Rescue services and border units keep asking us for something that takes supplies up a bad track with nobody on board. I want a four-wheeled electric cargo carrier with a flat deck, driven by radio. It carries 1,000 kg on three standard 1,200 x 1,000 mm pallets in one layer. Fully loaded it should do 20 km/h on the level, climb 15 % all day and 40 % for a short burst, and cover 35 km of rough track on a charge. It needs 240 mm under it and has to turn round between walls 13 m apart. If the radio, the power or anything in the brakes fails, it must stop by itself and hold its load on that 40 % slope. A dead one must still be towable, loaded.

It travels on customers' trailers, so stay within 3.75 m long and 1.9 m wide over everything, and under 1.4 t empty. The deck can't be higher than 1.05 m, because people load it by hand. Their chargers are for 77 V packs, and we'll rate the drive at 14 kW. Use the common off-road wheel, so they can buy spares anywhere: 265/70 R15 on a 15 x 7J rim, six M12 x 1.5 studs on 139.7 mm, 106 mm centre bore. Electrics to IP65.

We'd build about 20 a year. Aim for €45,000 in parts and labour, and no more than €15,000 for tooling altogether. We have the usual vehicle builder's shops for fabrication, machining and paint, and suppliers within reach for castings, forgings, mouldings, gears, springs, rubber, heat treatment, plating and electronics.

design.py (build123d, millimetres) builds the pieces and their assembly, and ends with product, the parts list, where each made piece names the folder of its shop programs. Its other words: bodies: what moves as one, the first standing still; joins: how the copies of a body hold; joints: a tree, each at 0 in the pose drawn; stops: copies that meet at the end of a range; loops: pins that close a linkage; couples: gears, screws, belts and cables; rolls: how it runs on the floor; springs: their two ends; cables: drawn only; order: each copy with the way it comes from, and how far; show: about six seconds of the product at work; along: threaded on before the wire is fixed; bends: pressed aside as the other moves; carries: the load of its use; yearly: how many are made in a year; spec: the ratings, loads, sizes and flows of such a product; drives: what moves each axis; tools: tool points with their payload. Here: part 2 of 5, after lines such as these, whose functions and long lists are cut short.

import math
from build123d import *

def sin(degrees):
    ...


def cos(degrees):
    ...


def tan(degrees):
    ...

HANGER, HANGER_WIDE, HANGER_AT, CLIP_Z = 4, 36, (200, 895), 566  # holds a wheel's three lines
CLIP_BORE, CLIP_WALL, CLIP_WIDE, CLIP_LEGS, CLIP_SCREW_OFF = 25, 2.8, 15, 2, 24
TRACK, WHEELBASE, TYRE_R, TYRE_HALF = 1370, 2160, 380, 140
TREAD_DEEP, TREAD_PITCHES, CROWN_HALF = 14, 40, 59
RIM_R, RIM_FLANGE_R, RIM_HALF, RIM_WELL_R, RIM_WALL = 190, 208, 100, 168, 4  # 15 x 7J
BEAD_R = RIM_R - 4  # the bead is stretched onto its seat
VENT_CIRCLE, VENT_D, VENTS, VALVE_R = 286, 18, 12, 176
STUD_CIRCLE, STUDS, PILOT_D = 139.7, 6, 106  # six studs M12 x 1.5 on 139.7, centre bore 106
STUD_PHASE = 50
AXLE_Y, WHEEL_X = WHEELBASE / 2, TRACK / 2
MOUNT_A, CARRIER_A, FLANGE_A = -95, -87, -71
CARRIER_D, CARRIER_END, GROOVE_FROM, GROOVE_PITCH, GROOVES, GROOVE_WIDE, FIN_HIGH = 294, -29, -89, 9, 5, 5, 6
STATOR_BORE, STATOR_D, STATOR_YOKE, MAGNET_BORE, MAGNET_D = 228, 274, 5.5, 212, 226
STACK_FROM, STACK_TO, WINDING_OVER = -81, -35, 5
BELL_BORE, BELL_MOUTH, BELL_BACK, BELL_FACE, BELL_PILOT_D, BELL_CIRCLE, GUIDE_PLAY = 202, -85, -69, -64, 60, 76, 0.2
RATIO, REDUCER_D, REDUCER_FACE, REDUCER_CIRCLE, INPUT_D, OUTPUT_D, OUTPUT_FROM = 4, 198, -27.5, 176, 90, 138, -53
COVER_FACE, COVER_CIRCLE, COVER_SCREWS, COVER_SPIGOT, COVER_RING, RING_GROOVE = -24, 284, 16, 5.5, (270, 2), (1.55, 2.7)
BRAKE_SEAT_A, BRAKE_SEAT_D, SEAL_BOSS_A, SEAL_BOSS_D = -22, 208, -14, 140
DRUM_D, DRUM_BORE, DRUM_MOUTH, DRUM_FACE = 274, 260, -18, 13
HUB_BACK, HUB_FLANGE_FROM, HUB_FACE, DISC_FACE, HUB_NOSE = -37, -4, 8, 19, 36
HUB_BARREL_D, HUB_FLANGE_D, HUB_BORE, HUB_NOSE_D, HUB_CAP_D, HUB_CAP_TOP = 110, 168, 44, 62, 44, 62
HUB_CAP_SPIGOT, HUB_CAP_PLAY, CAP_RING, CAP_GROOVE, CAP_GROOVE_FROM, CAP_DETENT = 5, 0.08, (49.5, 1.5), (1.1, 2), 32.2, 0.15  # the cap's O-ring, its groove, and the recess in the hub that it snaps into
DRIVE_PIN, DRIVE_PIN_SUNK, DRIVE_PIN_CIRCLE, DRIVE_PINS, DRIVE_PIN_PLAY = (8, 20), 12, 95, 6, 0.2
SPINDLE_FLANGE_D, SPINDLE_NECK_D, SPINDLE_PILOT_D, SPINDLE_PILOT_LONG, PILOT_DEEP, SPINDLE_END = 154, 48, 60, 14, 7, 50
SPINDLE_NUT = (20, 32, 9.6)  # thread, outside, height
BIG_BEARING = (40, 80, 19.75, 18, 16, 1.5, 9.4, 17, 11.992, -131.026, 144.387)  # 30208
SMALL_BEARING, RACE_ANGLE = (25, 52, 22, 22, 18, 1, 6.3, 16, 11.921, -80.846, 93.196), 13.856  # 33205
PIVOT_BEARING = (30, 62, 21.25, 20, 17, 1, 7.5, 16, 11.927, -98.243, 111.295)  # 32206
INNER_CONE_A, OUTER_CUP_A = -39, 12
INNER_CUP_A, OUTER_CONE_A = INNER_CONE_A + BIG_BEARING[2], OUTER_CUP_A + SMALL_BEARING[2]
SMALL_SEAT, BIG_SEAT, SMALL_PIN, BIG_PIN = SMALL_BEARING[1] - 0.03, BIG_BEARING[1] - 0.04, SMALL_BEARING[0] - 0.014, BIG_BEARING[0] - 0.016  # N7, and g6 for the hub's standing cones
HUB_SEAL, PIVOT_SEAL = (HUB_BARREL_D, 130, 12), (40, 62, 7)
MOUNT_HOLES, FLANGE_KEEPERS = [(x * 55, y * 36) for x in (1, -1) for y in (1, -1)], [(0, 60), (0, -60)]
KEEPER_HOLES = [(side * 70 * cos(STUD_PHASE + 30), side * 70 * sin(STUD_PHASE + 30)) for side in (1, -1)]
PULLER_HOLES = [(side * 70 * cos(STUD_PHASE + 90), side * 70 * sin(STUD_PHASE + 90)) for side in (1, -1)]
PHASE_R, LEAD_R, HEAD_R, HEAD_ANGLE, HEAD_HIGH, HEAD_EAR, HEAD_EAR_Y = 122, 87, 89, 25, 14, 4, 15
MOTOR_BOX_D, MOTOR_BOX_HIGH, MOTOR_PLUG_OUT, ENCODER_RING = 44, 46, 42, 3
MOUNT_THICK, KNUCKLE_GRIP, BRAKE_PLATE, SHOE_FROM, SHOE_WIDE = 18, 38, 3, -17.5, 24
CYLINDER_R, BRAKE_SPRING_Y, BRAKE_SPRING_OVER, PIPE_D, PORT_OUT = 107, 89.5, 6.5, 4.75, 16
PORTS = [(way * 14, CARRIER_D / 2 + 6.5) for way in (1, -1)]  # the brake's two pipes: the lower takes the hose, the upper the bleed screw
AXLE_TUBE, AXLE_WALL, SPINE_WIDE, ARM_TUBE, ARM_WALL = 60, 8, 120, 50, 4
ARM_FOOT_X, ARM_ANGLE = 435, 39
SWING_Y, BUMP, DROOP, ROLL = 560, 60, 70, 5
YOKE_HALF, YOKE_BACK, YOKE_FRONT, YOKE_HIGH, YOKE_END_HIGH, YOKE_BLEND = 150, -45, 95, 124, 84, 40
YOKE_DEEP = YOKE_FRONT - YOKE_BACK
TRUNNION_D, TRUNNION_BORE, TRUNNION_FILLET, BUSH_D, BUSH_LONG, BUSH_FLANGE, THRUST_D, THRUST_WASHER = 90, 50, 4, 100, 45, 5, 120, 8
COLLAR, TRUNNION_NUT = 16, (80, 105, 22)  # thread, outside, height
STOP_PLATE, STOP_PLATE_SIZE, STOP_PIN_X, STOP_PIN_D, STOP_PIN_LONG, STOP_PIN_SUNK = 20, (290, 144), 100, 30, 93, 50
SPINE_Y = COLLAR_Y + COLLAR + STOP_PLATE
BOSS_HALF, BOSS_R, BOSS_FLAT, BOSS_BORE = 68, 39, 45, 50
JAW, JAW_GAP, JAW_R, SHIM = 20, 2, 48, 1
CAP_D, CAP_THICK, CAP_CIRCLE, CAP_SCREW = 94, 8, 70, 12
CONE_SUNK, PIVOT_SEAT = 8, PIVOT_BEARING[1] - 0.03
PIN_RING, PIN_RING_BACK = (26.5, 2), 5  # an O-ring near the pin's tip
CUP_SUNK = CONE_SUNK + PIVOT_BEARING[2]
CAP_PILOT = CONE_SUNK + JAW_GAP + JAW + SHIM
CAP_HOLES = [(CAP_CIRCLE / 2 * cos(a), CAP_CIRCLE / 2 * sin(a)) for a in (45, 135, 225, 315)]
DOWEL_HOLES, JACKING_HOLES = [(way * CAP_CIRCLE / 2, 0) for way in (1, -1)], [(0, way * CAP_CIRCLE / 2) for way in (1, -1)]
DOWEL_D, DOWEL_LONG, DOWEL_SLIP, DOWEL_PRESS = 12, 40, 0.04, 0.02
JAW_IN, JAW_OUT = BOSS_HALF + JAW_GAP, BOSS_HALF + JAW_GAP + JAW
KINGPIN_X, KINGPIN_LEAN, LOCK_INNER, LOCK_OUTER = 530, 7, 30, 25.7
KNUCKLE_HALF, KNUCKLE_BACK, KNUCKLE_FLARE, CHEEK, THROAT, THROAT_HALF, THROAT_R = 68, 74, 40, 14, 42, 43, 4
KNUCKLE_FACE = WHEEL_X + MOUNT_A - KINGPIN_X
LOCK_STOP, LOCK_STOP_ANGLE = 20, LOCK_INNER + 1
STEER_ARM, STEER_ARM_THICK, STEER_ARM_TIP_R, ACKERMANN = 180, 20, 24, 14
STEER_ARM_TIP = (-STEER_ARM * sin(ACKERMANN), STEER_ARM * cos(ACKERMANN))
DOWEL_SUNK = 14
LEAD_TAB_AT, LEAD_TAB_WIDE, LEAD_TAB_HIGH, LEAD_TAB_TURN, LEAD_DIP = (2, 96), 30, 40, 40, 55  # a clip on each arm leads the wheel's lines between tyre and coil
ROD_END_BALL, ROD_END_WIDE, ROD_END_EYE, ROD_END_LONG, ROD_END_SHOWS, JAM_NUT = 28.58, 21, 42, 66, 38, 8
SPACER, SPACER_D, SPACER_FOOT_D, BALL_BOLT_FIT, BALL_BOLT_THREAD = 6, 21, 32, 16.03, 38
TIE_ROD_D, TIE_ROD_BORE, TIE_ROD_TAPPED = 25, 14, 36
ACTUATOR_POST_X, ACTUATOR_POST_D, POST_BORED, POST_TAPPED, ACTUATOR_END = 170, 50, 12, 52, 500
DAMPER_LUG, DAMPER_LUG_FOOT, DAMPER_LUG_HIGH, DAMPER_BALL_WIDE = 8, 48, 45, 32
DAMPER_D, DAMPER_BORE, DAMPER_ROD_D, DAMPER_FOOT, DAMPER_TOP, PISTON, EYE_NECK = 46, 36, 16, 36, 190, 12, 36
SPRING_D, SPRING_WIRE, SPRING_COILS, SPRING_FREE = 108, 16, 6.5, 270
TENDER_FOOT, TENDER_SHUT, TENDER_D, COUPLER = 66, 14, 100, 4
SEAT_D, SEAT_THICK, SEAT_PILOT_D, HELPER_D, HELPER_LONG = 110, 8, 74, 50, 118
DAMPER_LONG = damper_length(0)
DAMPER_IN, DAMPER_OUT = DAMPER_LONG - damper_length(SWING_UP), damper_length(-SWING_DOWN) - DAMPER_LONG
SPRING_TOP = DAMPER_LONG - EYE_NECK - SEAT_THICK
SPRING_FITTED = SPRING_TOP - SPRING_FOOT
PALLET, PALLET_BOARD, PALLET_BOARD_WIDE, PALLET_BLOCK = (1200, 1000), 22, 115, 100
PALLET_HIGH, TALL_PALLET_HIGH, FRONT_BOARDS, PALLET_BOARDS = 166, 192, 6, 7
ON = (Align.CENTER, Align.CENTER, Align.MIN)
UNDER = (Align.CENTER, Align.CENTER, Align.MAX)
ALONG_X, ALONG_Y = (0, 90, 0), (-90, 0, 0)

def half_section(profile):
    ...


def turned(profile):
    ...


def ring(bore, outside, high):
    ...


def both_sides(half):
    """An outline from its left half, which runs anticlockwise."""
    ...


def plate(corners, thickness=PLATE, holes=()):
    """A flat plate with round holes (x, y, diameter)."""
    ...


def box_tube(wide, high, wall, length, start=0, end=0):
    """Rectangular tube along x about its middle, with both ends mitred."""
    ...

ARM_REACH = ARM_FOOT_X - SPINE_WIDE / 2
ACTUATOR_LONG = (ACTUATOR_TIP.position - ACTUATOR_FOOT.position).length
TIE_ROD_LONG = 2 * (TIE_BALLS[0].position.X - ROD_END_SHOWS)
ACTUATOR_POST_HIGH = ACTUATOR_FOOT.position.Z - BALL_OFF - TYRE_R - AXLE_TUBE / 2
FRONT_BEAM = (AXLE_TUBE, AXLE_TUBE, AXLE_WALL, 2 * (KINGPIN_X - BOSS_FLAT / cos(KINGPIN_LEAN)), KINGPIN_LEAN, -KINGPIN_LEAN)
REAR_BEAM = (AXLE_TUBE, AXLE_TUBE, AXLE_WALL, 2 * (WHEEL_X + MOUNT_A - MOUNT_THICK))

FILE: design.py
SPINE = (SPINE_WIDE, AXLE_TUBE, AXLE_WALL, AXLE_Y - AXLE_TUBE / 2 - SPINE_Y)
AXLE_ARM = (ARM_TUBE, ARM_TUBE, ARM_WALL, ARM_REACH / cos(ARM_ANGLE), -ARM_ANGLE, 90 - ARM_ANGLE)


def make_front_beam():
    return box_tube(*FRONT_BEAM)


def make_rear_beam():
    return box_tube(*REAR_BEAM)


def make_spine():
    return box_tube(*SPINE)


def make_axle_arm():
    return box_tube(*AXLE_ARM)


def make_stop_plate():
    """Ends the spine; the ends of its two slots meet the yoke's pins at full roll."""
    play = 1
    with BuildPart() as stop:
        with BuildSketch():
            SlotOverall(*STOP_PLATE_SIZE)
            Circle(TRUNNION_D / 2, mode=Mode.SUBTRACT)
            with Locations(*[(way * STOP_PIN_X * cos(ROLL), 0) for way in (1, -1)]):
                SlotCenterToCenter(2 * (STOP_PIN_X * sin(ROLL) - play), STOP_PIN_D + 2 * play, rotation=90, mode=Mode.SUBTRACT)
        extrude(amount=STOP_PLATE)
    return stop.part


JOURNAL = YOKE_DEEP + 2 * BUSH_FLANGE + 0.2
TRUNNION_THREAD, TRUNNION_END = TRUNNION_NUT[0], JOURNAL + THRUST_WASHER + TRUNNION_NUT[2] + 3
SPIGOT_R, JOURNAL_R, HOLLOW_FROM = TRUNNION_D / 2 - 0.2, TRUNNION_D / 2 - 0.025, 20
TRUNNION = [(0, -COLLAR - STOP_PLATE), (SPIGOT_R, -COLLAR - STOP_PLATE, 6), (SPIGOT_R, -COLLAR), (THRUST_D / 2, -COLLAR, 1), (THRUST_D / 2, 0, 1), (JOURNAL_R, 0), (JOURNAL_R, JOURNAL, 1),
            (TRUNNION_THREAD / 2, JOURNAL), (TRUNNION_THREAD / 2, TRUNNION_END, 2), (TRUNNION_BORE / 2, TRUNNION_END), (TRUNNION_BORE / 2, HOLLOW_FROM), (0, HOLLOW_FROM)]


def make_trunnion():
    """Thread M80 x 2. It is welded to the stop plate on both faces: round the collar, and in the spigot's chamfer."""
    with BuildPart() as trunnion:
        revolve(half_section(TRUNNION), Axis.Z)
        fillet(trunnion.edges().filter_by(GeomType.CIRCLE).filter_by_position(Axis.Z, -0.1, 0.1).sort_by(SortBy.RADIUS)[0], TRUNNION_FILLET)
    return trunnion.part


BUSH_FIT_R, BUSH_BORE_R = BUSH_D / 2 + 0.045, TRUNNION_D / 2 + 0.07  # the bore closes by 0.08 as the bush is pressed in
BUSH = [(BUSH_BORE_R, -BUSH_LONG, 0.5), (BUSH_FIT_R, -BUSH_LONG, 1), (BUSH_FIT_R, 0), (THRUST_D / 2, 0), (THRUST_D / 2, BUSH_FLANGE, 0.5), (BUSH_BORE_R, BUSH_FLANGE, TRUNNION_FILLET)]


def make_roll_bush():
    return turned(BUSH)


WASHER = [(TRUNNION_THREAD / 2 + 0.2, 0, 0.5), (THRUST_D / 2, 0, 0.5), (THRUST_D / 2, THRUST_WASHER, 0.5), (TRUNNION_THREAD / 2 + 0.2, THRUST_WASHER, 0.5)]


def make_thrust_washer():
    return turned(WASHER)


STOP_PIN = [(0, 0), (STOP_PIN_D / 2 + 0.025, 0, 2), (STOP_PIN_D / 2 + 0.025, STOP_PIN_LONG, 2), (0, STOP_PIN_LONG)]


def make_stop_pin():
    return turned(STOP_PIN)


def pivot_seat():
    """Room for a bearing cup and a seal, below z = 0, with a lead-in."""
    r = PIVOT_SEAT / 2
    return turned([(0, 0), (r + 0.5, 0), (r, -0.5), (r, -CUP_SUNK), (BOSS_BORE / 2, -CUP_SUNK), (BOSS_BORE / 2, -CUP_SUNK - 4), (0, -CUP_SUNK - 4)])


YOKE_HALF_OUTLINE = [(BUSH_D * 0.45, -YOKE_HIGH / 2), (BUSH_D * 0.9, -YOKE_END_HIGH / 2), (YOKE_HALF, -YOKE_END_HIGH / 2)]
YOKE_OUTLINE = both_sides(YOKE_HALF_OUTLINE + [(x, -y) for x, y in reversed(YOKE_HALF_OUTLINE)])
GREASE_SEAT = Pos(0, -YOKE_HIGH / 2, (YOKE_BACK + YOKE_FRONT) / 2) * Rot(90, 0, 0)  # leads to the room between the bushes


def yoke_outline():
    with BuildSketch(Plane.XY.offset(YOKE_BACK)) as sketch:
        Polygon(*YOKE_OUTLINE, align=None)
        fillet(vertices().filter_by(lambda corner: abs(corner.Y) < YOKE_HIGH / 2 - 1 and abs(corner.X) < YOKE_HALF - 1), YOKE_BLEND)
    return sketch.sketch


def make_yoke():
    """Swings about x between the hull's lugs; the axle rolls about z in it."""
    with BuildPart() as yoke:
        extrude(yoke_outline(), YOKE_DEEP)
        Hole(BUSH_D / 2)
        chamfer(yoke.edges().filter_by(GeomType.CIRCLE).filter_by(lambda edge: edge.is_closed), 0.5)
        with Locations(*[(x, 0, YOKE_FRONT) for x in (-STOP_PIN_X, STOP_PIN_X)]):
            Cylinder(STOP_PIN_D / 2, STOP_PIN_SUNK, align=UNDER, mode=Mode.SUBTRACT)
            Hole(6)  # lets the air out, and takes a drift
        with Locations(GREASE_SEAT):
            Cylinder(4, 10, align=UNDER, mode=Mode.SUBTRACT)  # tapped M8 x 1
            Cylinder(3.5, YOKE_HIGH / 2, align=UNDER, mode=Mode.SUBTRACT)
        with Locations(*[Location((side * YOKE_HALF, 0, 0), (0, side * 90, 0)) for side in (1, -1)]):
            add(pivot_seat(), mode=Mode.SUBTRACT)
    return yoke.part


def boss_outline():
    with BuildSketch() as sketch:
        Circle(BOSS_R)
        Rectangle(BOSS_FLAT, 2 * BOSS_R, align=(Align.MAX, Align.CENTER))
    return sketch.sketch


def make_kingpin_boss():
    with BuildPart() as boss:
        extrude(boss_outline(), BOSS_HALF, both=True)
        Hole(BOSS_BORE / 2)
        with Locations(Location((0, 0, BOSS_HALF)), Location((0, 0, -BOSS_HALF), (180, 0, 0))):
            add(pivot_seat(), mode=Mode.SUBTRACT)
    return boss.part


def make_lock_stop():
    """Welded to the boss's rear flank; the knuckle's cheek lands flat on it one degree past full lock."""
    near, far = [Vector(CHEEK, y).rotate(Axis.Z, LOCK_STOP_ANGLE) for y in (THROAT_HALF, KNUCKLE_HALF - 2)]
    foot = near + (near - far) * ((near.Y - BOSS_R) / (far.Y - near.Y))
    return plate([(-BOSS_FLAT, BOSS_R), (foot.X, BOSS_R), (far.X, far.Y), (-BOSS_FLAT, far.Y - 12)], LOCK_STOP)


FLANGE_R = SPINDLE_FLANGE_D / 2
AXLE_FLANGE = [(SPINDLE_PILOT_D / 2 - 10, -MOUNT_THICK), (FLANGE_R, -MOUNT_THICK, 1), (FLANGE_R, 0, 1), (SPINDLE_PILOT_D / 2, 0, 0.5), (SPINDLE_PILOT_D / 2, -PILOT_DEEP), (SPINDLE_PILOT_D / 2 - 10, -PILOT_DEEP)]


def make_axle_flange():
    with BuildPart() as flange:
        revolve(half_section(AXLE_FLANGE), Axis.Z)
        with Locations(*MOUNT_HOLES):
            Hole(6.75)
    return flange.part


def make_damper_lug():  # a pair is welded on a gauge 0.3 wider than the eye, and the bolt draws it shut
    with BuildPart() as lug:
        with BuildSketch():
            Circle(DAMPER_LUG_FOOT / 2)
            Rectangle(DAMPER_LUG_FOOT, DAMPER_LUG_HIGH, align=(Align.CENTER, Align.MAX))
            Circle(8.15, mode=Mode.SUBTRACT)
        extrude(amount=DAMPER_LUG)
    return lug.part


POST_TOP = ACTUATOR_POST_HIGH
ACTUATOR_POST = [(7, 0), (ACTUATOR_POST_D / 2, 0, 1), (ACTUATOR_POST_D / 2, POST_TOP / 3), (SPACER_FOOT_D / 2 + 1, POST_TOP), (BALL_BOLT_FIT / 2, POST_TOP), (BALL_BOLT_FIT / 2, POST_TOP - POST_BORED),
                 (8, POST_TOP - POST_BORED), (8, POST_TOP - POST_TAPPED), (7, POST_TOP - POST_TAPPED)]


def make_actuator_post():  # bored for the bolt's shank, and tapped M16 below it
    return turned(ACTUATOR_POST)


# ---- Pivots and steering
PIN_R, PILOT_R = PIVOT_BEARING[0] / 2 - 0.007, PIVOT_SEAL[0] / 2 - 0.015  # g6: the pin slides out and leaves cone and seal in place when a shim is changed
PIN_END = -CAP_PILOT - PIVOT_BEARING[3]
PIVOT_CAP = [(0, PIN_END), (PIN_R, PIN_END, 1.5), (PIN_R, -CAP_PILOT), (PILOT_R, -CAP_PILOT, 1), (PILOT_R, 0), (CAP_D / 2, 0, 0.5), (CAP_D / 2, CAP_THICK, 0.5), (0, CAP_THICK)]
CAP_CLEAR, PIN_RING_Z = CAP_SCREW + 1, PIN_END + PIN_RING_BACK


def make_pivot_cap():
    """The O-ring in its pin grips the cone, which would else creep and fret the pin when a bump takes its preload off."""
    with BuildPart() as cap:
        revolve(half_section(PIVOT_CAP), Axis.Z)
        with Locations((0, 0, PIN_RING_Z - RING_GROOVE[1] / 2)):
            add(ring(2 * (PIN_R - RING_GROOVE[0]), CAP_D, RING_GROOVE[1]), mode=Mode.SUBTRACT)
        with Locations(*CAP_HOLES):
            Hole(CAP_CLEAR / 2)
        with Locations(*DOWEL_HOLES):
            Hole((DOWEL_D + DOWEL_SLIP) / 2)
        with Locations(*JACKING_HOLES):
            Hole(4)  # tapped M8, to push the cap off
    return cap.part


def make_shim():
    """Sets the preload of the pivot bearings; its thickness is chosen at assembly."""
    with BuildPart() as shim:
        Cylinder(CAP_D / 2, SHIM, align=ON)
        Hole(PIVOT_SEAL[0] / 2 + 0.5)
        with Locations(*CAP_HOLES, *DOWEL_HOLES):
            Hole(CAP_CLEAR / 2)
    return shim.part


HUB_SEAT = Rot(0, KINGPIN_LEAN, 0) * Location(Plane((KNUCKLE_FACE, 0, 0), (0, 1, 0), (1, 0, 0)))  # the face that takes the wheel drive


def knuckle_outline():
    nose, neck = (-JAW_R * sin(KNUCKLE_FLARE), JAW_R * cos(KNUCKLE_FLARE)), (KNUCKLE_HALF * cos(KNUCKLE_FLARE) - JAW_R) / sin(KNUCKLE_FLARE)
    with BuildSketch() as sketch:
        with BuildLine():
            Polyline(nose, (neck, KNUCKLE_HALF), (KNUCKLE_BACK, KNUCKLE_HALF), (KNUCKLE_BACK, -KNUCKLE_HALF), (neck, -KNUCKLE_HALF), (nose[0], -nose[1]))
            ThreePointArc((nose[0], -nose[1]), (-JAW_R, 0), nose)
        make_face()
    return sketch.sketch


def throat_outline():
    """The pocket between the cheeks, seen along the hub's axis."""
    with BuildSketch(Plane.YZ.offset(THROAT)) as sketch:
        RectangleRounded(2 * THROAT_HALF, 2 * JAW_IN, 10.5)
    return sketch.sketch


def throat():
    with BuildPart() as pocket:
        extrude(throat_outline(), CHEEK - THROAT - 2 * THROAT_R)
        fillet(pocket.faces().sort_by(Axis.X)[-1].edges(), THROAT_R)
    return pocket.part


def make_knuckle():
    """Two cheeks beside the axle's boss tie the jaws together and take the spindle's screws."""
    with BuildPart() as knuckle:
        extrude(knuckle_outline(), JAW_OUT, both=True)
        Hole(PIVOT_SEAL[0] / 2)
        chamfer(knuckle.edges().filter_by(GeomType.CIRCLE).filter_by(lambda edge: edge.is_closed), 0.5)
        with BuildSketch(Plane.XZ):
            with Locations((CHEEK, 0)):
                RectangleRounded(3 * JAW_R, 2 * JAW_IN, THROAT_R, align=(Align.MAX, Align.CENTER))
        extrude(amount=KNUCKLE_HALF, both=True, mode=Mode.SUBTRACT)
        add(throat(), mode=Mode.SUBTRACT)
        with Locations(*CAP_HOLES):
            Hole(CAP_SCREW / 2)
        with Locations(*[(x, y, JAW_OUT) for x, y in DOWEL_HOLES]):
            Cylinder((DOWEL_D - DOWEL_PRESS) / 2, DOWEL_SUNK, align=UNDER, mode=Mode.SUBTRACT)
            Cylinder(2.5, JAW + THROAT_R, align=UNDER, mode=Mode.SUBTRACT)
        with Locations(HUB_SEAT):
            Box(240, 240, 40, align=ON, mode=Mode.SUBTRACT)
            Cylinder(SPINDLE_PILOT_D / 2, PILOT_DEEP, align=UNDER, mode=Mode.SUBTRACT)
            with Locations(*MOUNT_HOLES):
                Cylinder(6.75, KNUCKLE_GRIP, align=UNDER, mode=Mode.SUBTRACT)
            with Locations(*[(x, y, -KNUCKLE_GRIP) for x, y in MOUNT_HOLES]):
                Cylinder(10, 20, align=UNDER, mode=Mode.SUBTRACT)
    return knuckle.part


def make_steering_arm():
    tip = Vector(STEER_ARM_TIP)
    flare = math.degrees(math.acos((CAP_D / 2 + 4 - STEER_ARM_TIP_R) / STEER_ARM))
    sides = [Vector(cos(90 + ACKERMANN + way * flare), sin(90 + ACKERMANN + way * flare)) for way in (-1, 1)]
    with BuildPart() as arm:
        with BuildSketch():
            with BuildLine():
                foot, end = [s * (CAP_D / 2 + 4) for s in sides], [tip + s * STEER_ARM_TIP_R for s in sides]
                Line(foot[0], end[0])
                TangentArc(end[0], end[1], tangent=end[0] - foot[0])
                Line(end[1], foot[1])
                TangentArc(foot[1], foot[0], tangent=foot[1] - end[1])
            make_face()
        extrude(amount=STEER_ARM_THICK)
        with Locations(*CAP_HOLES):
            Hole(CAP_CLEAR / 2)
        with Locations(*DOWEL_HOLES):
            Hole((DOWEL_D + DOWEL_SLIP) / 2)
        with Locations(tip):
            Hole(BALL_BOLT_FIT / 2)
    return arm.part


def make_lead_tab():
    """Stands on a steering arm; its origin is the clip's screw."""
    half = LEAD_TAB_WIDE / 2
    return plate(both_sides([(half, -half), (half, LEAD_TAB_HIGH)]), HANGER, [(0, 0, 6.6)])


def make_tie_rod():  # tapped M16 at both ends
    with BuildPart() as rod:
        Cylinder(TIE_ROD_D / 2, TIE_ROD_LONG)
        Hole(TIE_ROD_BORE / 2)
        with Locations(*[(0, 0, way * (TIE_ROD_LONG - TIE_ROD_TAPPED) / 2) for way in (1, -1)]):
            Cylinder(8, TIE_ROD_TAPPED, mode=Mode.SUBTRACT)
    return rod.part


BALL_SPACER = [(8.1, 0), (SPACER_FOOT_D / 2, 0), (SPACER_FOOT_D / 2, 1.5), (SPACER_D / 2, SPACER), (8.1, SPACER)]


def make_ball_spacer():
    """Hardened to 45 HRC: the bolt's 60 kN press the ball on it with 670 MPa, and hold it shut against 12 kN across."""
    return turned(BALL_SPACER)


def eye(wide, across):
    """The ring of a spherical eye."""
    with BuildPart() as piece:
        Cylinder(ROD_END_EYE / 2, wide, rotation=across)
        fillet(piece.edges().filter_by(GeomType.CIRCLE), 0.15 * wide)
    return piece.part


def make_rod_end():
    neck = -(ROD_END_BALL + ROD_END_EYE) / 4
    with BuildPart() as body:
        add(eye(15, (90, 0, 0)))
        revolve(half_section([(0, neck), (9.28, neck), (8.96, -23), (8, -26), (8, 2 - ROD_END_LONG), (6.6, -ROD_END_LONG), (0, -ROD_END_LONG)]), Axis.Z)
        with Locations((0, 7.5, 0), (0, -7.5, 0)):
            Cylinder(0.35 * ROD_END_BALL + 0.15 * ROD_END_EYE, 1.5, rotation=(90, 0, 0), mode=Mode.SUBTRACT)
        Sphere(ROD_END_BALL / 2 + 0.03, mode=Mode.SUBTRACT)
    return body.part


def make_rod_end_ball():
    with BuildPart() as ball:
        Sphere(ROD_END_BALL / 2)
        Box(ROD_END_BALL, ROD_END_WIDE, ROD_END_BALL, mode=Mode.INTERSECT)
        Cylinder(8, ROD_END_WIDE, rotation=(90, 0, 0), mode=Mode.SUBTRACT)
    return ball.part


def make_steering_actuator():
    """Motor, brake and ball screw in line, tapped M16 for a rod end."""
    with BuildPart() as housing:
        revolve(half_section([(8, ROD_END_SHOWS), (20, ROD_END_SHOWS), (46, 66), (46, 260, 4), (30, 260), (30, ACTUATOR_END, 3), (17.55, ACTUATOR_END), (17.55, 215), (0, 215), (0, 70), (8, 70)]), Axis.Z)
        with Locations((0, 0, 130)):
            Cylinder(12, 58, rotation=ALONG_Y, align=ON)  # socket
    return housing.part


def make_steering_rod():
    end = ACTUATOR_LONG - ROD_END_SHOWS
    return turned([(0, 315), (17.5, 315), (17.5, end, 3), (8, end), (8, end - 32), (0, end - 32)])


# ---- Coil-over dampers, with z from the lower eye to the upper
def make_damper_tube():
    bore_top = DAMPER_FOOT + DAMPER_IN + PISTON + DAMPER_OUT
    with BuildPart() as tube:
        add(eye(16, ALONG_X))
        revolve(half_section([(0, 18), (7.5, 18), (7.5, 24), (DAMPER_D / 2, 32), (DAMPER_D / 2, TENDER_FOOT - SEAT_THICK), (TENDER_D / 2, TENDER_FOOT - SEAT_THICK, 1), (TENDER_D / 2, TENDER_FOOT),
                              (SEAT_PILOT_D / 2, TENDER_FOOT), (SEAT_PILOT_D / 2, TENDER_FOOT + SEAT_THICK, 1), (DAMPER_D / 2, TENDER_FOOT + SEAT_THICK), (DAMPER_D / 2, DAMPER_TOP, 2),
                              (DAMPER_ROD_D / 2 + 0.03, DAMPER_TOP), (DAMPER_ROD_D / 2 + 0.03, bore_top), (DAMPER_BORE / 2, bore_top), (DAMPER_BORE / 2, DAMPER_FOOT), (0, DAMPER_FOOT)]), Axis.Z)
        Sphere(ROD_END_BALL / 2 + 0.03, rotation=ALONG_X, mode=Mode.SUBTRACT)
    return tube.part


def make_damper_rod():
    piston, shoulder, r = DAMPER_FOOT + DAMPER_IN, SPRING_TOP - SEAT_THICK, DAMPER_ROD_D / 2
    return turned([(0, piston), (DAMPER_BORE / 2 - 0.05, piston), (DAMPER_BORE / 2 - 0.05, piston + PISTON), (r, piston + PISTON), (r, shoulder), (6, shoulder), (6, DAMPER_LONG - 21, 0.8), (0, DAMPER_LONG - 21)])


def make_damper_eye():
    """Its neck carries the whole corner, and keeps its full diameter past the end of the thread."""
    with BuildPart() as top:
        add(eye(16, ALONG_X))
        revolve(half_section([(0, -15), (7.5, -15), (12, -19), (12, -EYE_NECK), (0, -EYE_NECK)]), Axis.Z)
        Sphere(ROD_END_BALL / 2 + 0.03, rotation=ALONG_X, mode=Mode.SUBTRACT)
        with Locations((0, 0, -EYE_NECK)):
            Cylinder(6, 17, align=ON, mode=Mode.SUBTRACT)
    return top.part


def make_damper_ball():
    with BuildPart() as ball:
        Sphere(ROD_END_BALL / 2)
        Cylinder(10, DAMPER_BALL_WIDE)
        Hole(8)
    return ball.part


SPRING_SEAT = [(6.1, -SEAT_THICK), (SEAT_PILOT_D / 2, -SEAT_THICK, 1), (SEAT_PILOT_D / 2, 0), (SEAT_D / 2, 0, 0.5), (SEAT_D / 2, SEAT_THICK, 2), (6.1, SEAT_THICK)]


def make_spring_seat():
    return turned(SPRING_SEAT)


def make_coil_spring():
    return ring(SPRING_D - 2 * SPRING_WIRE, SPRING_D, SPRING_FITTED)


def make_tender_spring():  # flat wire, lying shut
    return ring(SEAT_PILOT_D + 0.4, TENDER_D, TENDER_SHUT)


def make_spring_coupler():
    """Slides on the damper's tube, between tender spring and coil."""
    bore, pilot = DAMPER_D / 2 + 0.25, SEAT_PILOT_D / 2
    return turned([(bore, -5), (pilot, -5, 1), (pilot, 0), (SEAT_D / 2, 0), (SEAT_D / 2, COUPLER), (pilot, COUPLER), (pilot, COUPLER + SEAT_THICK, 1), (bore, COUPLER + SEAT_THICK)])


def make_helper_spring():
    """Bump spring on the damper's rod; it stands clear until the payload is passed."""
    bore = DAMPER_ROD_D - 0.5  # it grips the rod
    return turned([(bore / 2, -HELPER_LONG), (HELPER_D / 2, -HELPER_LONG, 3), (HELPER_D / 2, 0), (bore / 2, 0)])


# ---- Wheel drive: z runs outward along the axle
def circle_of(diameter, count, phase=0):
    return [(diameter / 2 * cos(phase + 360 * k / count), diameter / 2 * sin(phase + 360 * k / count)) for k in range(count)]


STUD_HOLES, PIN_HOLES, BELL_HOLES = circle_of(STUD_CIRCLE, STUDS, STUD_PHASE), circle_of(DRIVE_PIN_CIRCLE, DRIVE_PINS), circle_of(BELL_CIRCLE, 6)
BRAKE_HOLES, COVER_HOLES = circle_of(REDUCER_CIRCLE, 8, 22.5), circle_of(COVER_CIRCLE, COVER_SCREWS, 180 / COVER_SCREWS)
HEAD_PLACE, VENT_AT = Rot(0, 0, HEAD_ANGLE) * Pos(HEAD_R, 0, CARRIER_A), (LEAD_R * cos(HEAD_ANGLE), -LEAD_R * sin(HEAD_ANGLE))
HEAD_HOLES = [tuple((HEAD_PLACE * Pos(0, way * HEAD_EAR_Y)).position)[:2] for way in (1, -1)]
SPINDLE_BACK, SEAT_END = CARRIER_A - SPINDLE_PILOT_LONG, OUTER_CONE_A - 1
SPINDLE = [(0, SPINDLE_BACK), (SPINDLE_PILOT_D / 2 - 0.02, SPINDLE_BACK, 1), (SPINDLE_PILOT_D / 2 - 0.02, CARRIER_A), (FLANGE_R, CARRIER_A, 1), (FLANGE_R, FLANGE_A, 1),
           (SPINDLE_NECK_D / 2, FLANGE_A, 2), (SPINDLE_NECK_D / 2, INNER_CONE_A, 0.5), (BIG_PIN / 2 + 0.8, INNER_CONE_A), (BIG_PIN / 2, INNER_CONE_A + 0.8), (BIG_PIN / 2, INNER_CUP_A + 2),
           (SMALL_PIN / 2, OUTER_CUP_A - 4), (SMALL_PIN / 2, SEAT_END, 1), (SPINDLE_NUT[0] / 2, SEAT_END), (SPINDLE_NUT[0] / 2, SPINDLE_END, 1), (0, SPINDLE_END)]


def make_spindle():  # thread M20 x 1
    with BuildPart() as spindle:
        revolve(half_section(SPINDLE), Axis.Z)
        with Locations(*MOUNT_HOLES):
            Hole(6)
        with Locations(*FLANGE_KEEPERS):
            Hole(3)
    return spindle.part


SPACER_FROM, SPACER_TO = INNER_CONE_A + BIG_BEARING[3], OUTER_CONE_A - SMALL_BEARING[3]
CONE_SPACER = [(BIG_BEARING[0] / 2 + 0.1, SPACER_FROM, 0.5), (24.5, SPACER_FROM, 0.5), (24.5, SPACER_FROM + 13), (16.5, SPACER_TO - 3), (16.5, SPACER_TO),
               (SMALL_BEARING[0] / 2 + 0.1, SPACER_TO), (SMALL_BEARING[0] / 2 + 0.1, SPACER_TO - 3.5), (BIG_BEARING[0] / 2 + 0.1, SPACER_FROM + 5)]


def make_cone_spacer():
    """The spindle nut clamps both cones on it; it is ground to leave the hub 0.05 of end float."""
    return turned(CONE_SPACER)


STATOR_SEAT_R, HEAD_TAPPED, COVER_TAPPED = STATOR_D / 2 + 0.04, 4.8, 13
CARRIER = [(SPINDLE_PILOT_D / 2, MOUNT_A, 0.5), (CARRIER_D / 2, MOUNT_A, 1.5), (CARRIER_D / 2, CARRIER_END, 0.5), (STATOR_SEAT_R, CARRIER_END, 0.8), (STATOR_SEAT_R, STACK_FROM),
           (STATOR_D / 2 - 1.5, STACK_FROM), (STATOR_D / 2 - 1.5, CARRIER_A), (SPINDLE_PILOT_D / 2, CARRIER_A, 0.5)]
FIN_GROOVES = [GROOVE_FROM + k * GROOVE_PITCH for k in range(GROOVES)]


def make_stator_carrier():
    """The motor's finned housing; the stator is bonded in it."""
    with BuildPart() as carrier:
        revolve(half_section(CARRIER), Axis.Z)
        with Locations(*[(0, 0, z) for z in FIN_GROOVES]):
            add(ring(CARRIER_D - 2 * FIN_HIGH, CARRIER_D + 2, GROOVE_WIDE), mode=Mode.SUBTRACT)
        with Locations(*MOUNT_HOLES):
            Hole(6.75)
        with Locations(*[Pos(x, y, MOUNT_A) * Rot(180, 0, 0) for x, y in FLANGE_KEEPERS]):
            CounterSinkHole(3.3, 6.75, counter_sink_angle=90)  # ISO 10642 M6
        with Locations((PHASE_R, 0)):
            Hole(12.5)  # M25 x 1.5: the stator's leads pass straight into the socket's box
        with Locations((LEAD_R, 0), VENT_AT):
            Hole(6)  # M12 x 1.5
        with Locations(*[(x, y, CARRIER_A) for x, y in HEAD_HOLES]):
            Cylinder(1.5, HEAD_TAPPED, align=UNDER, mode=Mode.SUBTRACT)
            Cylinder(1.25, HEAD_TAPPED + 1, align=UNDER, mode=Mode.SUBTRACT)
        with Locations(*[(x, y, CARRIER_END) for x, y in COVER_HOLES]):
            Cylinder(2.5, COVER_TAPPED, align=UNDER, mode=Mode.SUBTRACT)
            Cylinder(2.1, COVER_TAPPED + 2, align=UNDER, mode=Mode.SUBTRACT)
    return carrier.part


SPIGOT_END, COVER_FIT_R, SEAL_FLOOR = CARRIER_END - COVER_SPIGOT, STATOR_D / 2 - 0.01, SEAL_BOSS_A - HUB_SEAL[2]
RING_A = SPIGOT_END + 1.5 + RING_GROOVE[1] / 2

COVER = [(COVER_FIT_R - 4.5, SPIGOT_END), (COVER_FIT_R, SPIGOT_END, 0.5), (COVER_FIT_R, CARRIER_END), (CARRIER_D / 2, CARRIER_END), (CARRIER_D / 2, COVER_FACE, 0.5), (BRAKE_SEAT_D / 2, COVER_FACE), (BRAKE_SEAT_D / 2, BRAKE_SEAT_A),
         (SEAL_BOSS_D / 2, BRAKE_SEAT_A), (SEAL_BOSS_D / 2, SEAL_BOSS_A, 0.5), (HUB_SEAL[1] / 2, SEAL_BOSS_A, 1), (HUB_SEAL[1] / 2, SEAL_FLOOR), (HUB_BARREL_D / 2 + 2, SEAL_FLOOR), (HUB_BARREL_D / 2 + 2, REDUCER_FACE),
         (REDUCER_D / 2 + 0.02, REDUCER_FACE), (REDUCER_D / 2 + 0.02, CARRIER_END, 0.3), (COVER_FIT_R - 4.5, CARRIER_END)]


def make_motor_cover():
    """Shuts motor, reducer and encoder off from the brake's dust, fluid and heat."""
    with BuildPart() as cover:
        revolve(half_section(COVER), Axis.Z)
        with Locations((0, 0, RING_A - RING_GROOVE[1] / 2)):
            add(ring(2 * (COVER_FIT_R - RING_GROOVE[0]), CARRIER_D, RING_GROOVE[1]), mode=Mode.SUBTRACT)
        with Locations(*COVER_HOLES):
            Hole(2.75)
        with Locations(*BRAKE_HOLES):
            Hole(4.25)
    return cover.part


HUB = [(BIG_SEAT / 2, HUB_BACK, 0.5), (HUB_BARREL_D / 2, HUB_BACK, 1.5), (HUB_BARREL_D / 2, HUB_FLANGE_FROM, 3), (HUB_FLANGE_D / 2, HUB_FLANGE_FROM, 1), (HUB_FLANGE_D / 2, HUB_FACE, 0.5),
       (PILOT_D / 2 - 0.03, HUB_FACE), (PILOT_D / 2 - 0.03, DISC_FACE - 2, 1), (HUB_NOSE_D / 2, DISC_FACE - 2), (HUB_NOSE_D / 2, HUB_NOSE, 1), (SMALL_SEAT / 2 + 0.5, HUB_NOSE), (SMALL_SEAT / 2, HUB_NOSE - 1),
       (SMALL_SEAT / 2, OUTER_CUP_A), (HUB_BORE / 2, OUTER_CUP_A), (HUB_BORE / 2, OUTER_CUP_A - 10), (35, INNER_CUP_A + 8), (35, INNER_CUP_A), (BIG_SEAT / 2, INNER_CUP_A)]


def make_hub():
    """Six pins in its back take the reducer's torque; if only three bear, its peak gives 140 MPa in shear."""
    with BuildPart() as hub:
        revolve(half_section(HUB), Axis.Z)
        with Locations((0, 0, CAP_GROOVE_FROM)):
            Cylinder(SMALL_SEAT / 2 + CAP_DETENT, CAP_GROOVE[1], align=ON, mode=Mode.SUBTRACT)
        with Locations(*STUD_HOLES):
            Hole(6.25)
        with Locations(*KEEPER_HOLES):
            Hole(3)
        with Locations(*[(x, y, HUB_BACK) for x, y in PIN_HOLES]):
            Cylinder((DRIVE_PIN[0] - DOWEL_PRESS) / 2, DRIVE_PIN_SUNK, align=ON, mode=Mode.SUBTRACT)
            Cylinder(DRIVE_PIN[0] / 2 - 0.1, DRIVE_PIN_SUNK + 2, align=ON, mode=Mode.SUBTRACT)  # the reamer's run-out
    return hub.part


CAP_FIT_R = (SMALL_SEAT - HUB_CAP_PLAY) / 2
HUB_CAP = [(23.5, HUB_NOSE - HUB_CAP_SPIGOT), (CAP_FIT_R, HUB_NOSE - HUB_CAP_SPIGOT, 0.3), (CAP_FIT_R, HUB_NOSE), (28, HUB_NOSE), (28, HUB_NOSE + 3, 1), (HUB_CAP_D / 2, HUB_NOSE + 3), (HUB_CAP_D / 2, HUB_CAP_TOP, 2),
           (0, HUB_CAP_TOP), (0, HUB_CAP_TOP - 3), (19.5, HUB_CAP_TOP - 3), (19.5, HUB_NOSE), (23.5, HUB_NOSE)]


def make_hub_cap():
    """Pushed in by hand after the spindle nut, so no press loads the bearings. Its O-ring seals the hub and holds it: squeezed 24 % in the mouth, 14 % in the recess."""
    with BuildPart() as cap:
        revolve(half_section(HUB_CAP), Axis.Z)
        with Locations((0, 0, CAP_GROOVE_FROM)):
            add(ring(2 * (CAP_FIT_R - CAP_GROOVE[0]), HUB_NOSE_D, CAP_GROOVE[1]), mode=Mode.SUBTRACT)
    return cap.part


DRUM = [(DRUM_BORE / 2, DRUM_MOUTH, 1), (DRUM_D / 2, DRUM_MOUTH, 0.5), (DRUM_D / 2, DRUM_FACE, 2), (PILOT_D / 2, DRUM_FACE, 0.5), (PILOT_D / 2, HUB_FACE, 1), (DRUM_BORE / 2, HUB_FACE, 1)]


def make_brake_drum():
    with BuildPart() as drum:
        revolve(half_section(DRUM), Axis.Z)
        with Locations(*STUD_HOLES):
            Hole(6.5)
        with Locations(*[(x, y, DRUM_FACE) for x, y in KEEPER_HOLES]):
            CounterSinkHole(3.3, 6.75, counter_sink_angle=90)  # ISO 10642 M6
        with Locations(*PULLER_HOLES):
            Hole(4)  # tapped M8, to push the drum off
    return drum.part


MAGNET_SEAT_R, GUIDE_R = MAGNET_BORE / 2 - 0.04, STATOR_BORE / 2 - GUIDE_PLAY
BELL = [(BELL_BORE / 2, BELL_MOUTH, 0.5), (GUIDE_R, BELL_MOUTH, 1.5), (GUIDE_R, STACK_FROM - 0.5), (MAGNET_D / 2 - 1, STACK_FROM), (MAGNET_SEAT_R, STACK_FROM), (MAGNET_SEAT_R, STACK_TO, 0.5), (BELL_BORE / 2, STACK_TO, 0.5),
        (BELL_BORE / 2, BELL_FACE, 1), (BELL_PILOT_D / 2, BELL_FACE, 0.5), (BELL_PILOT_D / 2, BELL_BACK), (BELL_BORE / 2, BELL_BACK)]


def make_rotor_bell():
    """Going in, its lip leads the magnets through the stator and the reducer's bore rides on the spindle, so the magnets never touch the iron. At home the lip has passed the stack."""
    with BuildPart() as bell:
        revolve(half_section(BELL), Axis.Z)
        with Locations(*[Pos(x, y, BELL_BACK) * Rot(180, 0, 0) for x, y in BELL_HOLES]):
            CounterSinkHole(3.3, 6.75, counter_sink_angle=90)  # ISO 10642 M6
    return bell.part


def make_stator():
    bore, outside, low, high = STATOR_BORE / 2, STATOR_D / 2, STACK_FROM - WINDING_OVER, STACK_TO + WINDING_OVER
    return turned([(bore, STACK_FROM), (bore + 2, STACK_FROM), (bore + 2, low, 2), (outside - STATOR_YOKE, low, 2), (outside - STATOR_YOKE, STACK_FROM), (outside, STACK_FROM),
                   (outside, STACK_TO), (outside - STATOR_YOKE, STACK_TO), (outside - STATOR_YOKE, high, 2), (bore + 2, high, 2), (bore + 2, STACK_TO), (bore, STACK_TO)])


def make_magnet_ring():
    return ring(MAGNET_BORE, MAGNET_D, STACK_TO - STACK_FROM)


SUN_R, CASE_TAPPED, INPUT_TAPPED = 32, 14, 8.5


def make_reducer_case():
    """Holds the ring gear and the input's bearings; its face is tapped M8."""
    with BuildPart() as case:
        revolve(half_section([(INPUT_D / 2 + 0.1, BELL_FACE + 1.5), (REDUCER_D / 2, BELL_FACE + 1.5, 1), (REDUCER_D / 2, REDUCER_FACE, 0.5), (OUTPUT_D / 2 + 0.1, REDUCER_FACE),
                              (OUTPUT_D / 2 + 0.1, OUTPUT_FROM - 0.1), (INPUT_D / 2 + 0.1, OUTPUT_FROM - 0.1)]), Axis.Z)
        with Locations(*[(x, y, REDUCER_FACE) for x, y in BRAKE_HOLES]):
            Cylinder(4, CASE_TAPPED, align=UNDER, mode=Mode.SUBTRACT)
    return case.part


def make_reducer_input():
    """The hollow sun, with a pilot and a flange tapped M6 for the rotor."""
    bore, pilot = SPINDLE_NECK_D / 2 + 0.3, BELL_PILOT_D / 2 - 0.02
    with BuildPart() as sun:
        revolve(half_section([(bore, BELL_BACK + 1, 1), (pilot, BELL_BACK + 1, 0.5), (pilot, BELL_FACE), (INPUT_D / 2, BELL_FACE), (INPUT_D / 2, OUTPUT_FROM - 1), (SUN_R, OUTPUT_FROM - 1),
                              (SUN_R, INNER_CONE_A - 2), (bore, INNER_CONE_A - 2)]), Axis.Z)
        with Locations(*[(x, y, BELL_FACE) for x, y in BELL_HOLES]):
            Cylinder(3, INPUT_TAPPED, align=ON, mode=Mode.SUBTRACT)
    return sun.part


def make_reducer_output():
    """The planet carrier; it floats on the hub's pins, in holes whose play takes up the scatter of both patterns."""
    face = HUB_BACK - 0.1
    with BuildPart() as carrier:
        revolve(half_section([(SUN_R + 0.1, OUTPUT_FROM), (OUTPUT_D / 2, OUTPUT_FROM), (OUTPUT_D / 2, face), (37, face), (37, INNER_CONE_A - 2), (SUN_R + 0.1, INNER_CONE_A - 2)]), Axis.Z)
        with Locations(*[(x, y, face) for x, y in PIN_HOLES]):
            Cylinder((DRIVE_PIN[0] + DRIVE_PIN_PLAY) / 2, DRIVE_PIN[1] - DRIVE_PIN_SUNK + 1, align=UNDER, mode=Mode.SUBTRACT)
    return carrier.part


SHOE_MIDDLE, PLATE_FACE, PORT_END = SHOE_FROM + SHOE_WIDE / 2, BRAKE_SEAT_A + BRAKE_PLATE, MOUNT_A - PORT_OUT


def make_brake_plate():
    """Carrier plate and dust shield of the drum brake, made to order by its maker, with the anchor and the cylinder. Disc springs in the cylinder spread the shoes; pressure lets them go."""
    pipe_a = COVER_FACE + 2.5
    with BuildPart() as brake:
        revolve(half_section([(SEAL_BOSS_D / 2 + 0.1, BRAKE_SEAT_A), (BRAKE_SEAT_D / 2, BRAKE_SEAT_A), (BRAKE_SEAT_D / 2, PLATE_FACE - 1.2), (DRUM_D / 2 - 1, PLATE_FACE - 1.2), (DRUM_D / 2 - 1, PLATE_FACE),
                              (SEAL_BOSS_D / 2 + 0.1, PLATE_FACE)]), Axis.Z)
        with Locations((0, CYLINDER_R, PLATE_FACE), (0, -CYLINDER_R, PLATE_FACE)):
            Box(42, 20, SHOE_MIDDLE - PLATE_FACE + 6, align=ON)
        with Locations((0, CYLINDER_R, SHOE_MIDDLE)):
            Cylinder(12.5, 88, rotation=ALONG_X)
        with Locations(*[(way * (x + 10), y, SHOE_MIDDLE) for way in (1, -1) for x, y in ((38, CYLINDER_R), (15, -CYLINDER_R))]):
            Box(20, 30, 3.2, mode=Mode.SUBTRACT)  # slots for the shoes' webs
        for x, y in PORTS:
            with Locations((x, CYLINDER_R, pipe_a)):
                Cylinder(PIPE_D / 2, y - CYLINDER_R, rotation=ALONG_Y, align=ON)
            with Locations((x, y, pipe_a + PIPE_D / 2)):
                Cylinder(PIPE_D / 2 + 0.1, pipe_a - MOUNT_A + PIPE_D / 2, align=UNDER)
            with Locations((x, y, PORT_END)):
                Cylinder(6.5, PORT_OUT, align=ON)
                Cylinder(5, 11, align=ON, mode=Mode.SUBTRACT)  # union M10 x 1
        with Locations(*BRAKE_HOLES):
            Hole(4.25)
    return brake.part


def make_brake_shoe():
    r = DRUM_BORE / 2 - 0.3
    with BuildPart() as shoe:
        with BuildSketch(Plane.XY.offset(SHOE_FROM)):  # table and lining
            Circle(r)
            Circle(r - 6, mode=Mode.SUBTRACT)
            Polygon((0, 0), (90, -140), (140, -140), (140, 140), (90, 140), align=None, mode=Mode.INTERSECT)
        extrude(amount=SHOE_WIDE)
        with BuildSketch(Plane.XY.offset(SHOE_MIDDLE - 1.5)):  # web, from the anchor to the piston
            Circle(r - 5)
            Circle(98, mode=Mode.SUBTRACT)
            Polygon((15, -140), (140, -140), (140, 140), (38, 140), (38, 0), (15, 0), align=None, mode=Mode.INTERSECT)
            with Locations((56, BRAKE_SPRING_Y), (56, -BRAKE_SPRING_Y)):
                Circle(1.1, mode=Mode.SUBTRACT)
        extrude(amount=3)
    return shoe.part


def make_brake_spring():
    """Its ends are cranked down onto the shoes' webs, and hooked through them."""
    with BuildPart() as spring:
        Cylinder(3.5, 50, rotation=ALONG_X)
        Cylinder(1, 102, rotation=ALONG_X)
        for way in (1, -1):
            with Locations((way * 49.5, 0)):
                Cylinder(0.9, BRAKE_SPRING_OVER - 2.3, align=UNDER)
            with Locations((way * 56, 0, -BRAKE_SPRING_OVER)):
                Cylinder(0.9, 5.8)
            with Locations((way * 53, 0, 2.55 - BRAKE_SPRING_OVER), (way * 58.5, 0, -2.55 - BRAKE_SPRING_OVER)):
                Cylinder(1, 9, rotation=ALONG_X)
    return spring.part


def make_bleed_screw():
    with BuildPart() as screw:
        add([shank(10, 10), hexagon(11, 5), turned([(0, 5), (3, 5), (3, 14, 1), (0, 14)])])
    return screw.part


def make_encoder_ring():
    return ring(SPINDLE_FLANGE_D + 8, BELL_BORE - 0.1, ENCODER_RING)


def make_read_head():
    with BuildPart() as head:
        Box(18, 20, HEAD_HIGH, align=ON)
        with BuildSketch():
            SlotCenterToCenter(2 * HEAD_EAR_Y, 10, rotation=90)
            with Locations((0, HEAD_EAR_Y), (0, -HEAD_EAR_Y)):
                Circle(1.7, mode=Mode.SUBTRACT)
        extrude(amount=HEAD_EAR)
    return head.part


def make_motor_socket():
    """An angled socket that swivels on its hollow nipple; the stator's leads are crimped to its contacts in the box."""
    r = MOTOR_BOX_D / 2
    with BuildPart() as box:
        revolve(half_section([(0, MOTOR_BOX_HIGH), (r, MOTOR_BOX_HIGH, 3), (r, 0), (12.5, 0), (12.5, -8, 0.6), (10, -8), (10, 3), (r - 3, 3), (r - 3, MOTOR_BOX_HIGH - 3), (0, MOTOR_BOX_HIGH - 3)]), Axis.Z)
        with Locations((0, r - 8, MOTOR_BOX_HIGH / 2)):
            Cylinder(15, MOTOR_PLUG_OUT - r + 8, rotation=ALONG_Y, align=ON)
    return box.part


# ---- Wheels
def make_tyre():
    """265/70 R15 with four rows of blocks."""
    floor, lip, rib = TYRE_R - TREAD_DEEP, (RIM_FLANGE_R + 1, RIM_HALF - 7), (318, TYRE_HALF - 4)
    fine_ribs = [(219, 103), (298, TYRE_HALF - 0.5)]
    crown = [(334, TYRE_HALF - 9), (TYRE_R - 19, TYRE_HALF - 11), (TYRE_R - 10, TYRE_HALF - 26), (TYRE_R - 3, 88), (TYRE_R, CROWN_HALF)]
    shoulder_block = [(-22, 140), (-19, 104), (-26, 65), (15, 65), (22, 104), (19, 140)]
    centre_block = [(-27, 56), (-38, 13), (-12, -7), (13, 14), (14, 56)]
    with BuildPart() as tread:
        revolve(half_section(crown + [(r, -a) for r, a in reversed(crown)]), Axis.Z)
        with BuildSketch(Plane.YZ.offset(320)):
            for way in (1, -1):
                for block in (shoulder_block, centre_block):
                    Polygon(*[(way * (along + 27), way * across) for along, across in block], align=None)
        extrude(amount=70, mode=Mode.INTERSECT)
    with BuildPart() as tyre:
        with BuildSketch(Plane.XZ):  # bead, sidewall, rib, shoulder and the grooves' floor
            with BuildLine():
                Polyline((BEAD_R, 0), (BEAD_R, RIM_HALF - 12), (RIM_FLANGE_R - 4, RIM_HALF - 12), lip)
                ThreePointArc(lip, (286, TYRE_HALF), rib)
                Polyline(rib, (320, TYRE_HALF - 2), (339, TYRE_HALF - 7), (floor - 14, TYRE_HALF - 20), (floor - 7, TYRE_HALF - 39), (floor, CROWN_HALF), (floor, 0))
                mirror(about=Plane.XZ)
            make_face()
        revolve(axis=Axis.Z)
        for r, a in fine_ribs:
            with Locations((0, 0, a), (0, 0, -a)):
                Torus(r, 2)
        add([Rot(0, 0, 360 * k / TREAD_PITCHES) * block for k in range(TREAD_PITCHES) for block in tread.solids()])
        air = [(RIM_R - 20, RIM_HALF - 28), (214, RIM_HALF - 26), (250, TYRE_HALF - 22), (290, TYRE_HALF - 14), (326, TYRE_HALF - 24), (floor - 14, 70)]
        revolve(half_section(air + [(r, -a) for r, a in reversed(air)]), Axis.Z, mode=Mode.SUBTRACT)
    return tyre.part


RIM_STEP_A = 44


def make_rim():
    seat, well, wall = RIM_R, RIM_WELL_R, RIM_WALL
    half = [(well, RIM_STEP_A - 6), (seat, RIM_STEP_A + 2), (seat, RIM_HALF - 12), (RIM_FLANGE_R - 4, RIM_HALF - 12), (RIM_FLANGE_R, RIM_HALF - 7), (RIM_FLANGE_R, RIM_HALF, 1), (RIM_FLANGE_R - 4, RIM_HALF, 1),
            (RIM_FLANGE_R - 7, RIM_HALF - 8), (seat - wall, RIM_HALF - 8, 4), (seat - wall, RIM_STEP_A + 5, 2), (well - wall, RIM_STEP_A - 3, 2)]
    with BuildPart() as rim:
        outer, inner = half[:6], half[6:]
        flipped = lambda corners: [(r, -a, *c) for r, a, *c in corners]
        revolve(half_section(outer + inner + flipped(inner)[::-1] + flipped(outer)[::-1]), Axis.Z)
        disc = [(PILOT_D / 2 + 0.1, DRUM_FACE), (156, DRUM_FACE), (well - 2, DRUM_FACE - 6), (well - 2, DRUM_FACE + 2), (156, DISC_FACE - 1), (132, DISC_FACE - 1), (128, DISC_FACE + 2), (112, DISC_FACE + 2),
                (104, DISC_FACE), (PILOT_D / 2 + 0.1, DISC_FACE, 1)]
        revolve(half_section(disc), Axis.Z)
        with Locations(*STUD_HOLES):
            Hole(7)
        with Locations(*[(x, y, DISC_FACE) for x, y in circle_of(VENT_CIRCLE, VENTS, 5)]):
            Cylinder(VENT_D / 2, 14, mode=Mode.SUBTRACT)
        with Locations(VALVE_SEAT):
            Cylinder(5.65, 14, mode=Mode.SUBTRACT)  # valve hole 11.3
    return rim.part


VALVE_SEAT = Rot(0, 0, 222) * Pos(VALVE_R, 0, RIM_STEP_A + 1.4) * Rot(0, -20, 0)


def make_valve():
    return turned([(0, -8), (7.5, -8), (7.5, -4.2), (5.65, -4.2), (5.65, 0.2), (7.5, 0.6), (4, 14), (4, 18), (5, 18), (5, 28, 1), (0, 28)])


def make_wheel_stud():
    head, knurl = HUB_FLANGE_FROM, HUB_FACE - 1
    return turned([(0, head - 4), (10, head - 4, 1), (10, head), (6.27, head), (6.27, knurl), (6, knurl), (6, DISC_FACE + 16, 1), (0, DISC_FACE + 16)])


def make_wheel_nut():
    with BuildPart() as nut:
        Cylinder(12, 3, align=ON)
        add(hexagon(19, 13))
        Hole(6)
    return nut.part


def pallet(high, boards):
    (wide, long), board = PALLET, PALLET_BOARD
    with BuildPart() as piece:
        with GridLocations(0, long / 2 - PALLET_BOARD_WIDE / 2, 1, 3):
            Box(wide, PALLET_BOARD_WIDE, board, align=ON)
            with GridLocations((wide - PALLET_BLOCK) / 2, 0, 3, 1):
                Box(PALLET_BLOCK, PALLET_BOARD_WIDE, high - 2 * board, align=ON)
        with Locations((0, 0, high - board)):
            with GridLocations((wide - PALLET_BLOCK) / 2, 0, 3, 1):
                Box(PALLET_BLOCK, long, board, align=UNDER)
            with GridLocations(0, (long - PALLET_BOARD_WIDE) / (boards - 1), 1, boards):
                Box(wide, PALLET_BOARD_WIDE, board, align=ON)
    return piece.part


def make_pallet():
    return pallet(PALLET_HIGH, FRONT_BOARDS)


def make_rear_pallet():
    return pallet(PALLET_HIGH, PALLET_BOARDS)


def make_tall_pallet():
    return pallet(TALL_PALLET_HIGH, PALLET_BOARDS)


# ---- Standard parts
def hexagon(flats, high):
    with BuildPart() as piece:
        Cylinder(0.578 * flats, high, align=ON)
        chamfer(piece.edges().filter_by(GeomType.CIRCLE), min(0.06 * flats, high / 4))
        with BuildSketch():
            RegularPolygon(flats / 2, 6, major_radius=False)
        extrude(amount=high, mode=Mode.INTERSECT)
    return piece.part


def shank(d, length):
    return turned([(0, -length), (d / 2, -length, min(0.6, 0.12 * d)), (d / 2, 0), (0, 0)])


def socket(flats, top, deep):
    with BuildPart() as key:
        with BuildSketch(Plane.XY.offset(top)):
            RegularPolygon(flats / 2, 6, major_radius=False)
        extrude(amount=-deep)
    return key.part


def cap_screw(d, length):
    head, key = {3: (5.5, 2.5), 4: (7, 3), 5: (8.5, 4), 6: (10, 5), 8: (13, 6), 10: (16, 8), 12: (18, 10)}[d]
    with BuildPart() as screw:
        add([shank(d, length), turned([(0, 0), (head / 2, 0), (head / 2, d, 0.1 * d), (0, d)])])
        add(socket(key, d, 0.55 * d), mode=Mode.SUBTRACT)
    return screw.part


def countersunk_screw(length):
    with BuildPart() as screw:
        revolve(half_section([(0, -length), (3, -length, 0.6), (3, -3.72), (6.72, 0), (0, 0)]), Axis.Z)
        add(socket(4, 0, 2.64), mode=Mode.SUBTRACT)
    return screw.part


def hex_bolt(d, length):
    flats, high = {8: (13, 5.3), 16: (24, 10)}[d]
    with BuildPart() as bolt:
        add([shank(d, length), hexagon(flats, high)])
    return bolt.part


def hex_nut(d, flats, high, collar=0):
    with BuildPart() as nut:
        add(hexagon(flats, high))
        if collar:
            add(turned([(0, high), (0.47 * flats, high), (0.47 * flats, high + collar, 0.07 * flats), (0, high + collar)]))
        Hole(d / 2)
    return nut.part


def bearing_cup(size):
    _, outside, _, _, cup, corner, *_, apex, _ = size
    with BuildPart() as outer:
        Cylinder(outside / 2, cup, align=ON)
        fillet(outer.edges().filter_by(GeomType.CIRCLE).sort_by(Axis.Z)[0], corner)
        Cone(0.04 - apex * tan(RACE_ANGLE), 0.04 + (cup - apex) * tan(RACE_ANGLE), cup, align=ON, mode=Mode.SUBTRACT)
    return outer.part


def bearing_cone(size):
    """Inner ring with its rollers and cage; z = 0 is the cup's back."""
    bore, outside, wide, cone, _, corner, roller, rollers, lean, apex, reach = size
    taper, long, low, high = RACE_ANGLE - lean, 0.68 * cone, wide - 0.87 * cone, wide - 0.19 * cone
    r_low, r_high = ((z - apex) * tan(lean - taper) + 0.05 for z in (low, high))
    cage, flare, sheet, rib = (bore + outside) / 4 + 0.2 * roller, 0.41 * cone * tan(lean), 0.12 * roller, 0.35 * roller
    with BuildPart() as inner:
        with Locations((0, 0, (low + high) / 2)):
            Cone(cage - flare, cage + flare, 0.82 * cone)
            Cone(cage - flare - sheet, cage + flare - sheet, 0.82 * cone, mode=Mode.SUBTRACT)
        with Locations(*[Rot(0, 0, 360 * k / rollers) * Pos(0, 0, apex) * Rot(0, lean, 0) * Pos(0, 0, reach) for k in range(rollers)]):
            Cone((reach - long / 2) * tan(taper), (reach + long / 2) * tan(taper), long)
        revolve(half_section([(bore / 2, wide - cone), (r_low + sheet, wide - cone), (r_low + sheet, low), (r_low, low), (r_high, high), (r_high + rib, high), (r_high + rib, wide), (bore / 2, wide)]), Axis.Z)
        fillet(inner.edges().filter_by(GeomType.CIRCLE).group_by(Axis.Z)[-1].sort_by(SortBy.RADIUS)[0], corner)
    return inner.part


def lip_seal(size):
    """Its air side lies on z = 0."""
    r, outside, wide = size[0] / 2, size[1] / 2, size[2]
    return turned([(r, 0.3), (r + 2, 0), (outside, 0, 0.6), (outside, wide, 0.6), (outside - 2.5, wide), (outside - 2.5, 2), (r + 2.5, 2), (r + 2.5, wide - 0.5), (r, 0.72 * wide), (r + 1.4, 2)])


def o_ring(bore, cord):
    with BuildPart() as seal:
        Torus((bore + cord) / 2, cord / 2)
    return seal.part


def slotted_nut(d, outside, high):
    with BuildPart() as nut:
        add(turned([(d / 2, 0), (outside / 2, 0, 0.02 * outside), (outside / 2, high, 0.03 * outside), (d / 2, high)]))
        with PolarLocations(outside / 2, 4):
            Box(0.08 * outside, 0.1 * outside, 3 * high, mode=Mode.SUBTRACT)
    return nut.part


def dowel(d, long):
    return turned([(0, 0), (d / 2, 0, 0.1 * d), (d / 2, long, 0.1 * d), (0, long)])


def make_lead_clip():
    """A P-clip with its rubber lining: the legs lie on z = 0 round the screw, and the lines run along x."""
    r = CLIP_BORE / 2 + CLIP_WALL
    with BuildPart() as clip:
        with BuildSketch(Plane.YZ):
            with Locations((-CLIP_SCREW_OFF, 0)):
                Rectangle(CLIP_SCREW_OFF + 8, CLIP_LEGS, align=(Align.MIN, Align.MIN))
            with Locations((-CLIP_SCREW_OFF, r + 0.05)):
                Circle(r)
                Circle(CLIP_BORE / 2, mode=Mode.SUBTRACT)
        extrude(amount=CLIP_WIDE / 2, both=True)
        Cylinder(3.2, CLIP_LEGS, align=ON, mode=Mode.SUBTRACT)
    return clip.part
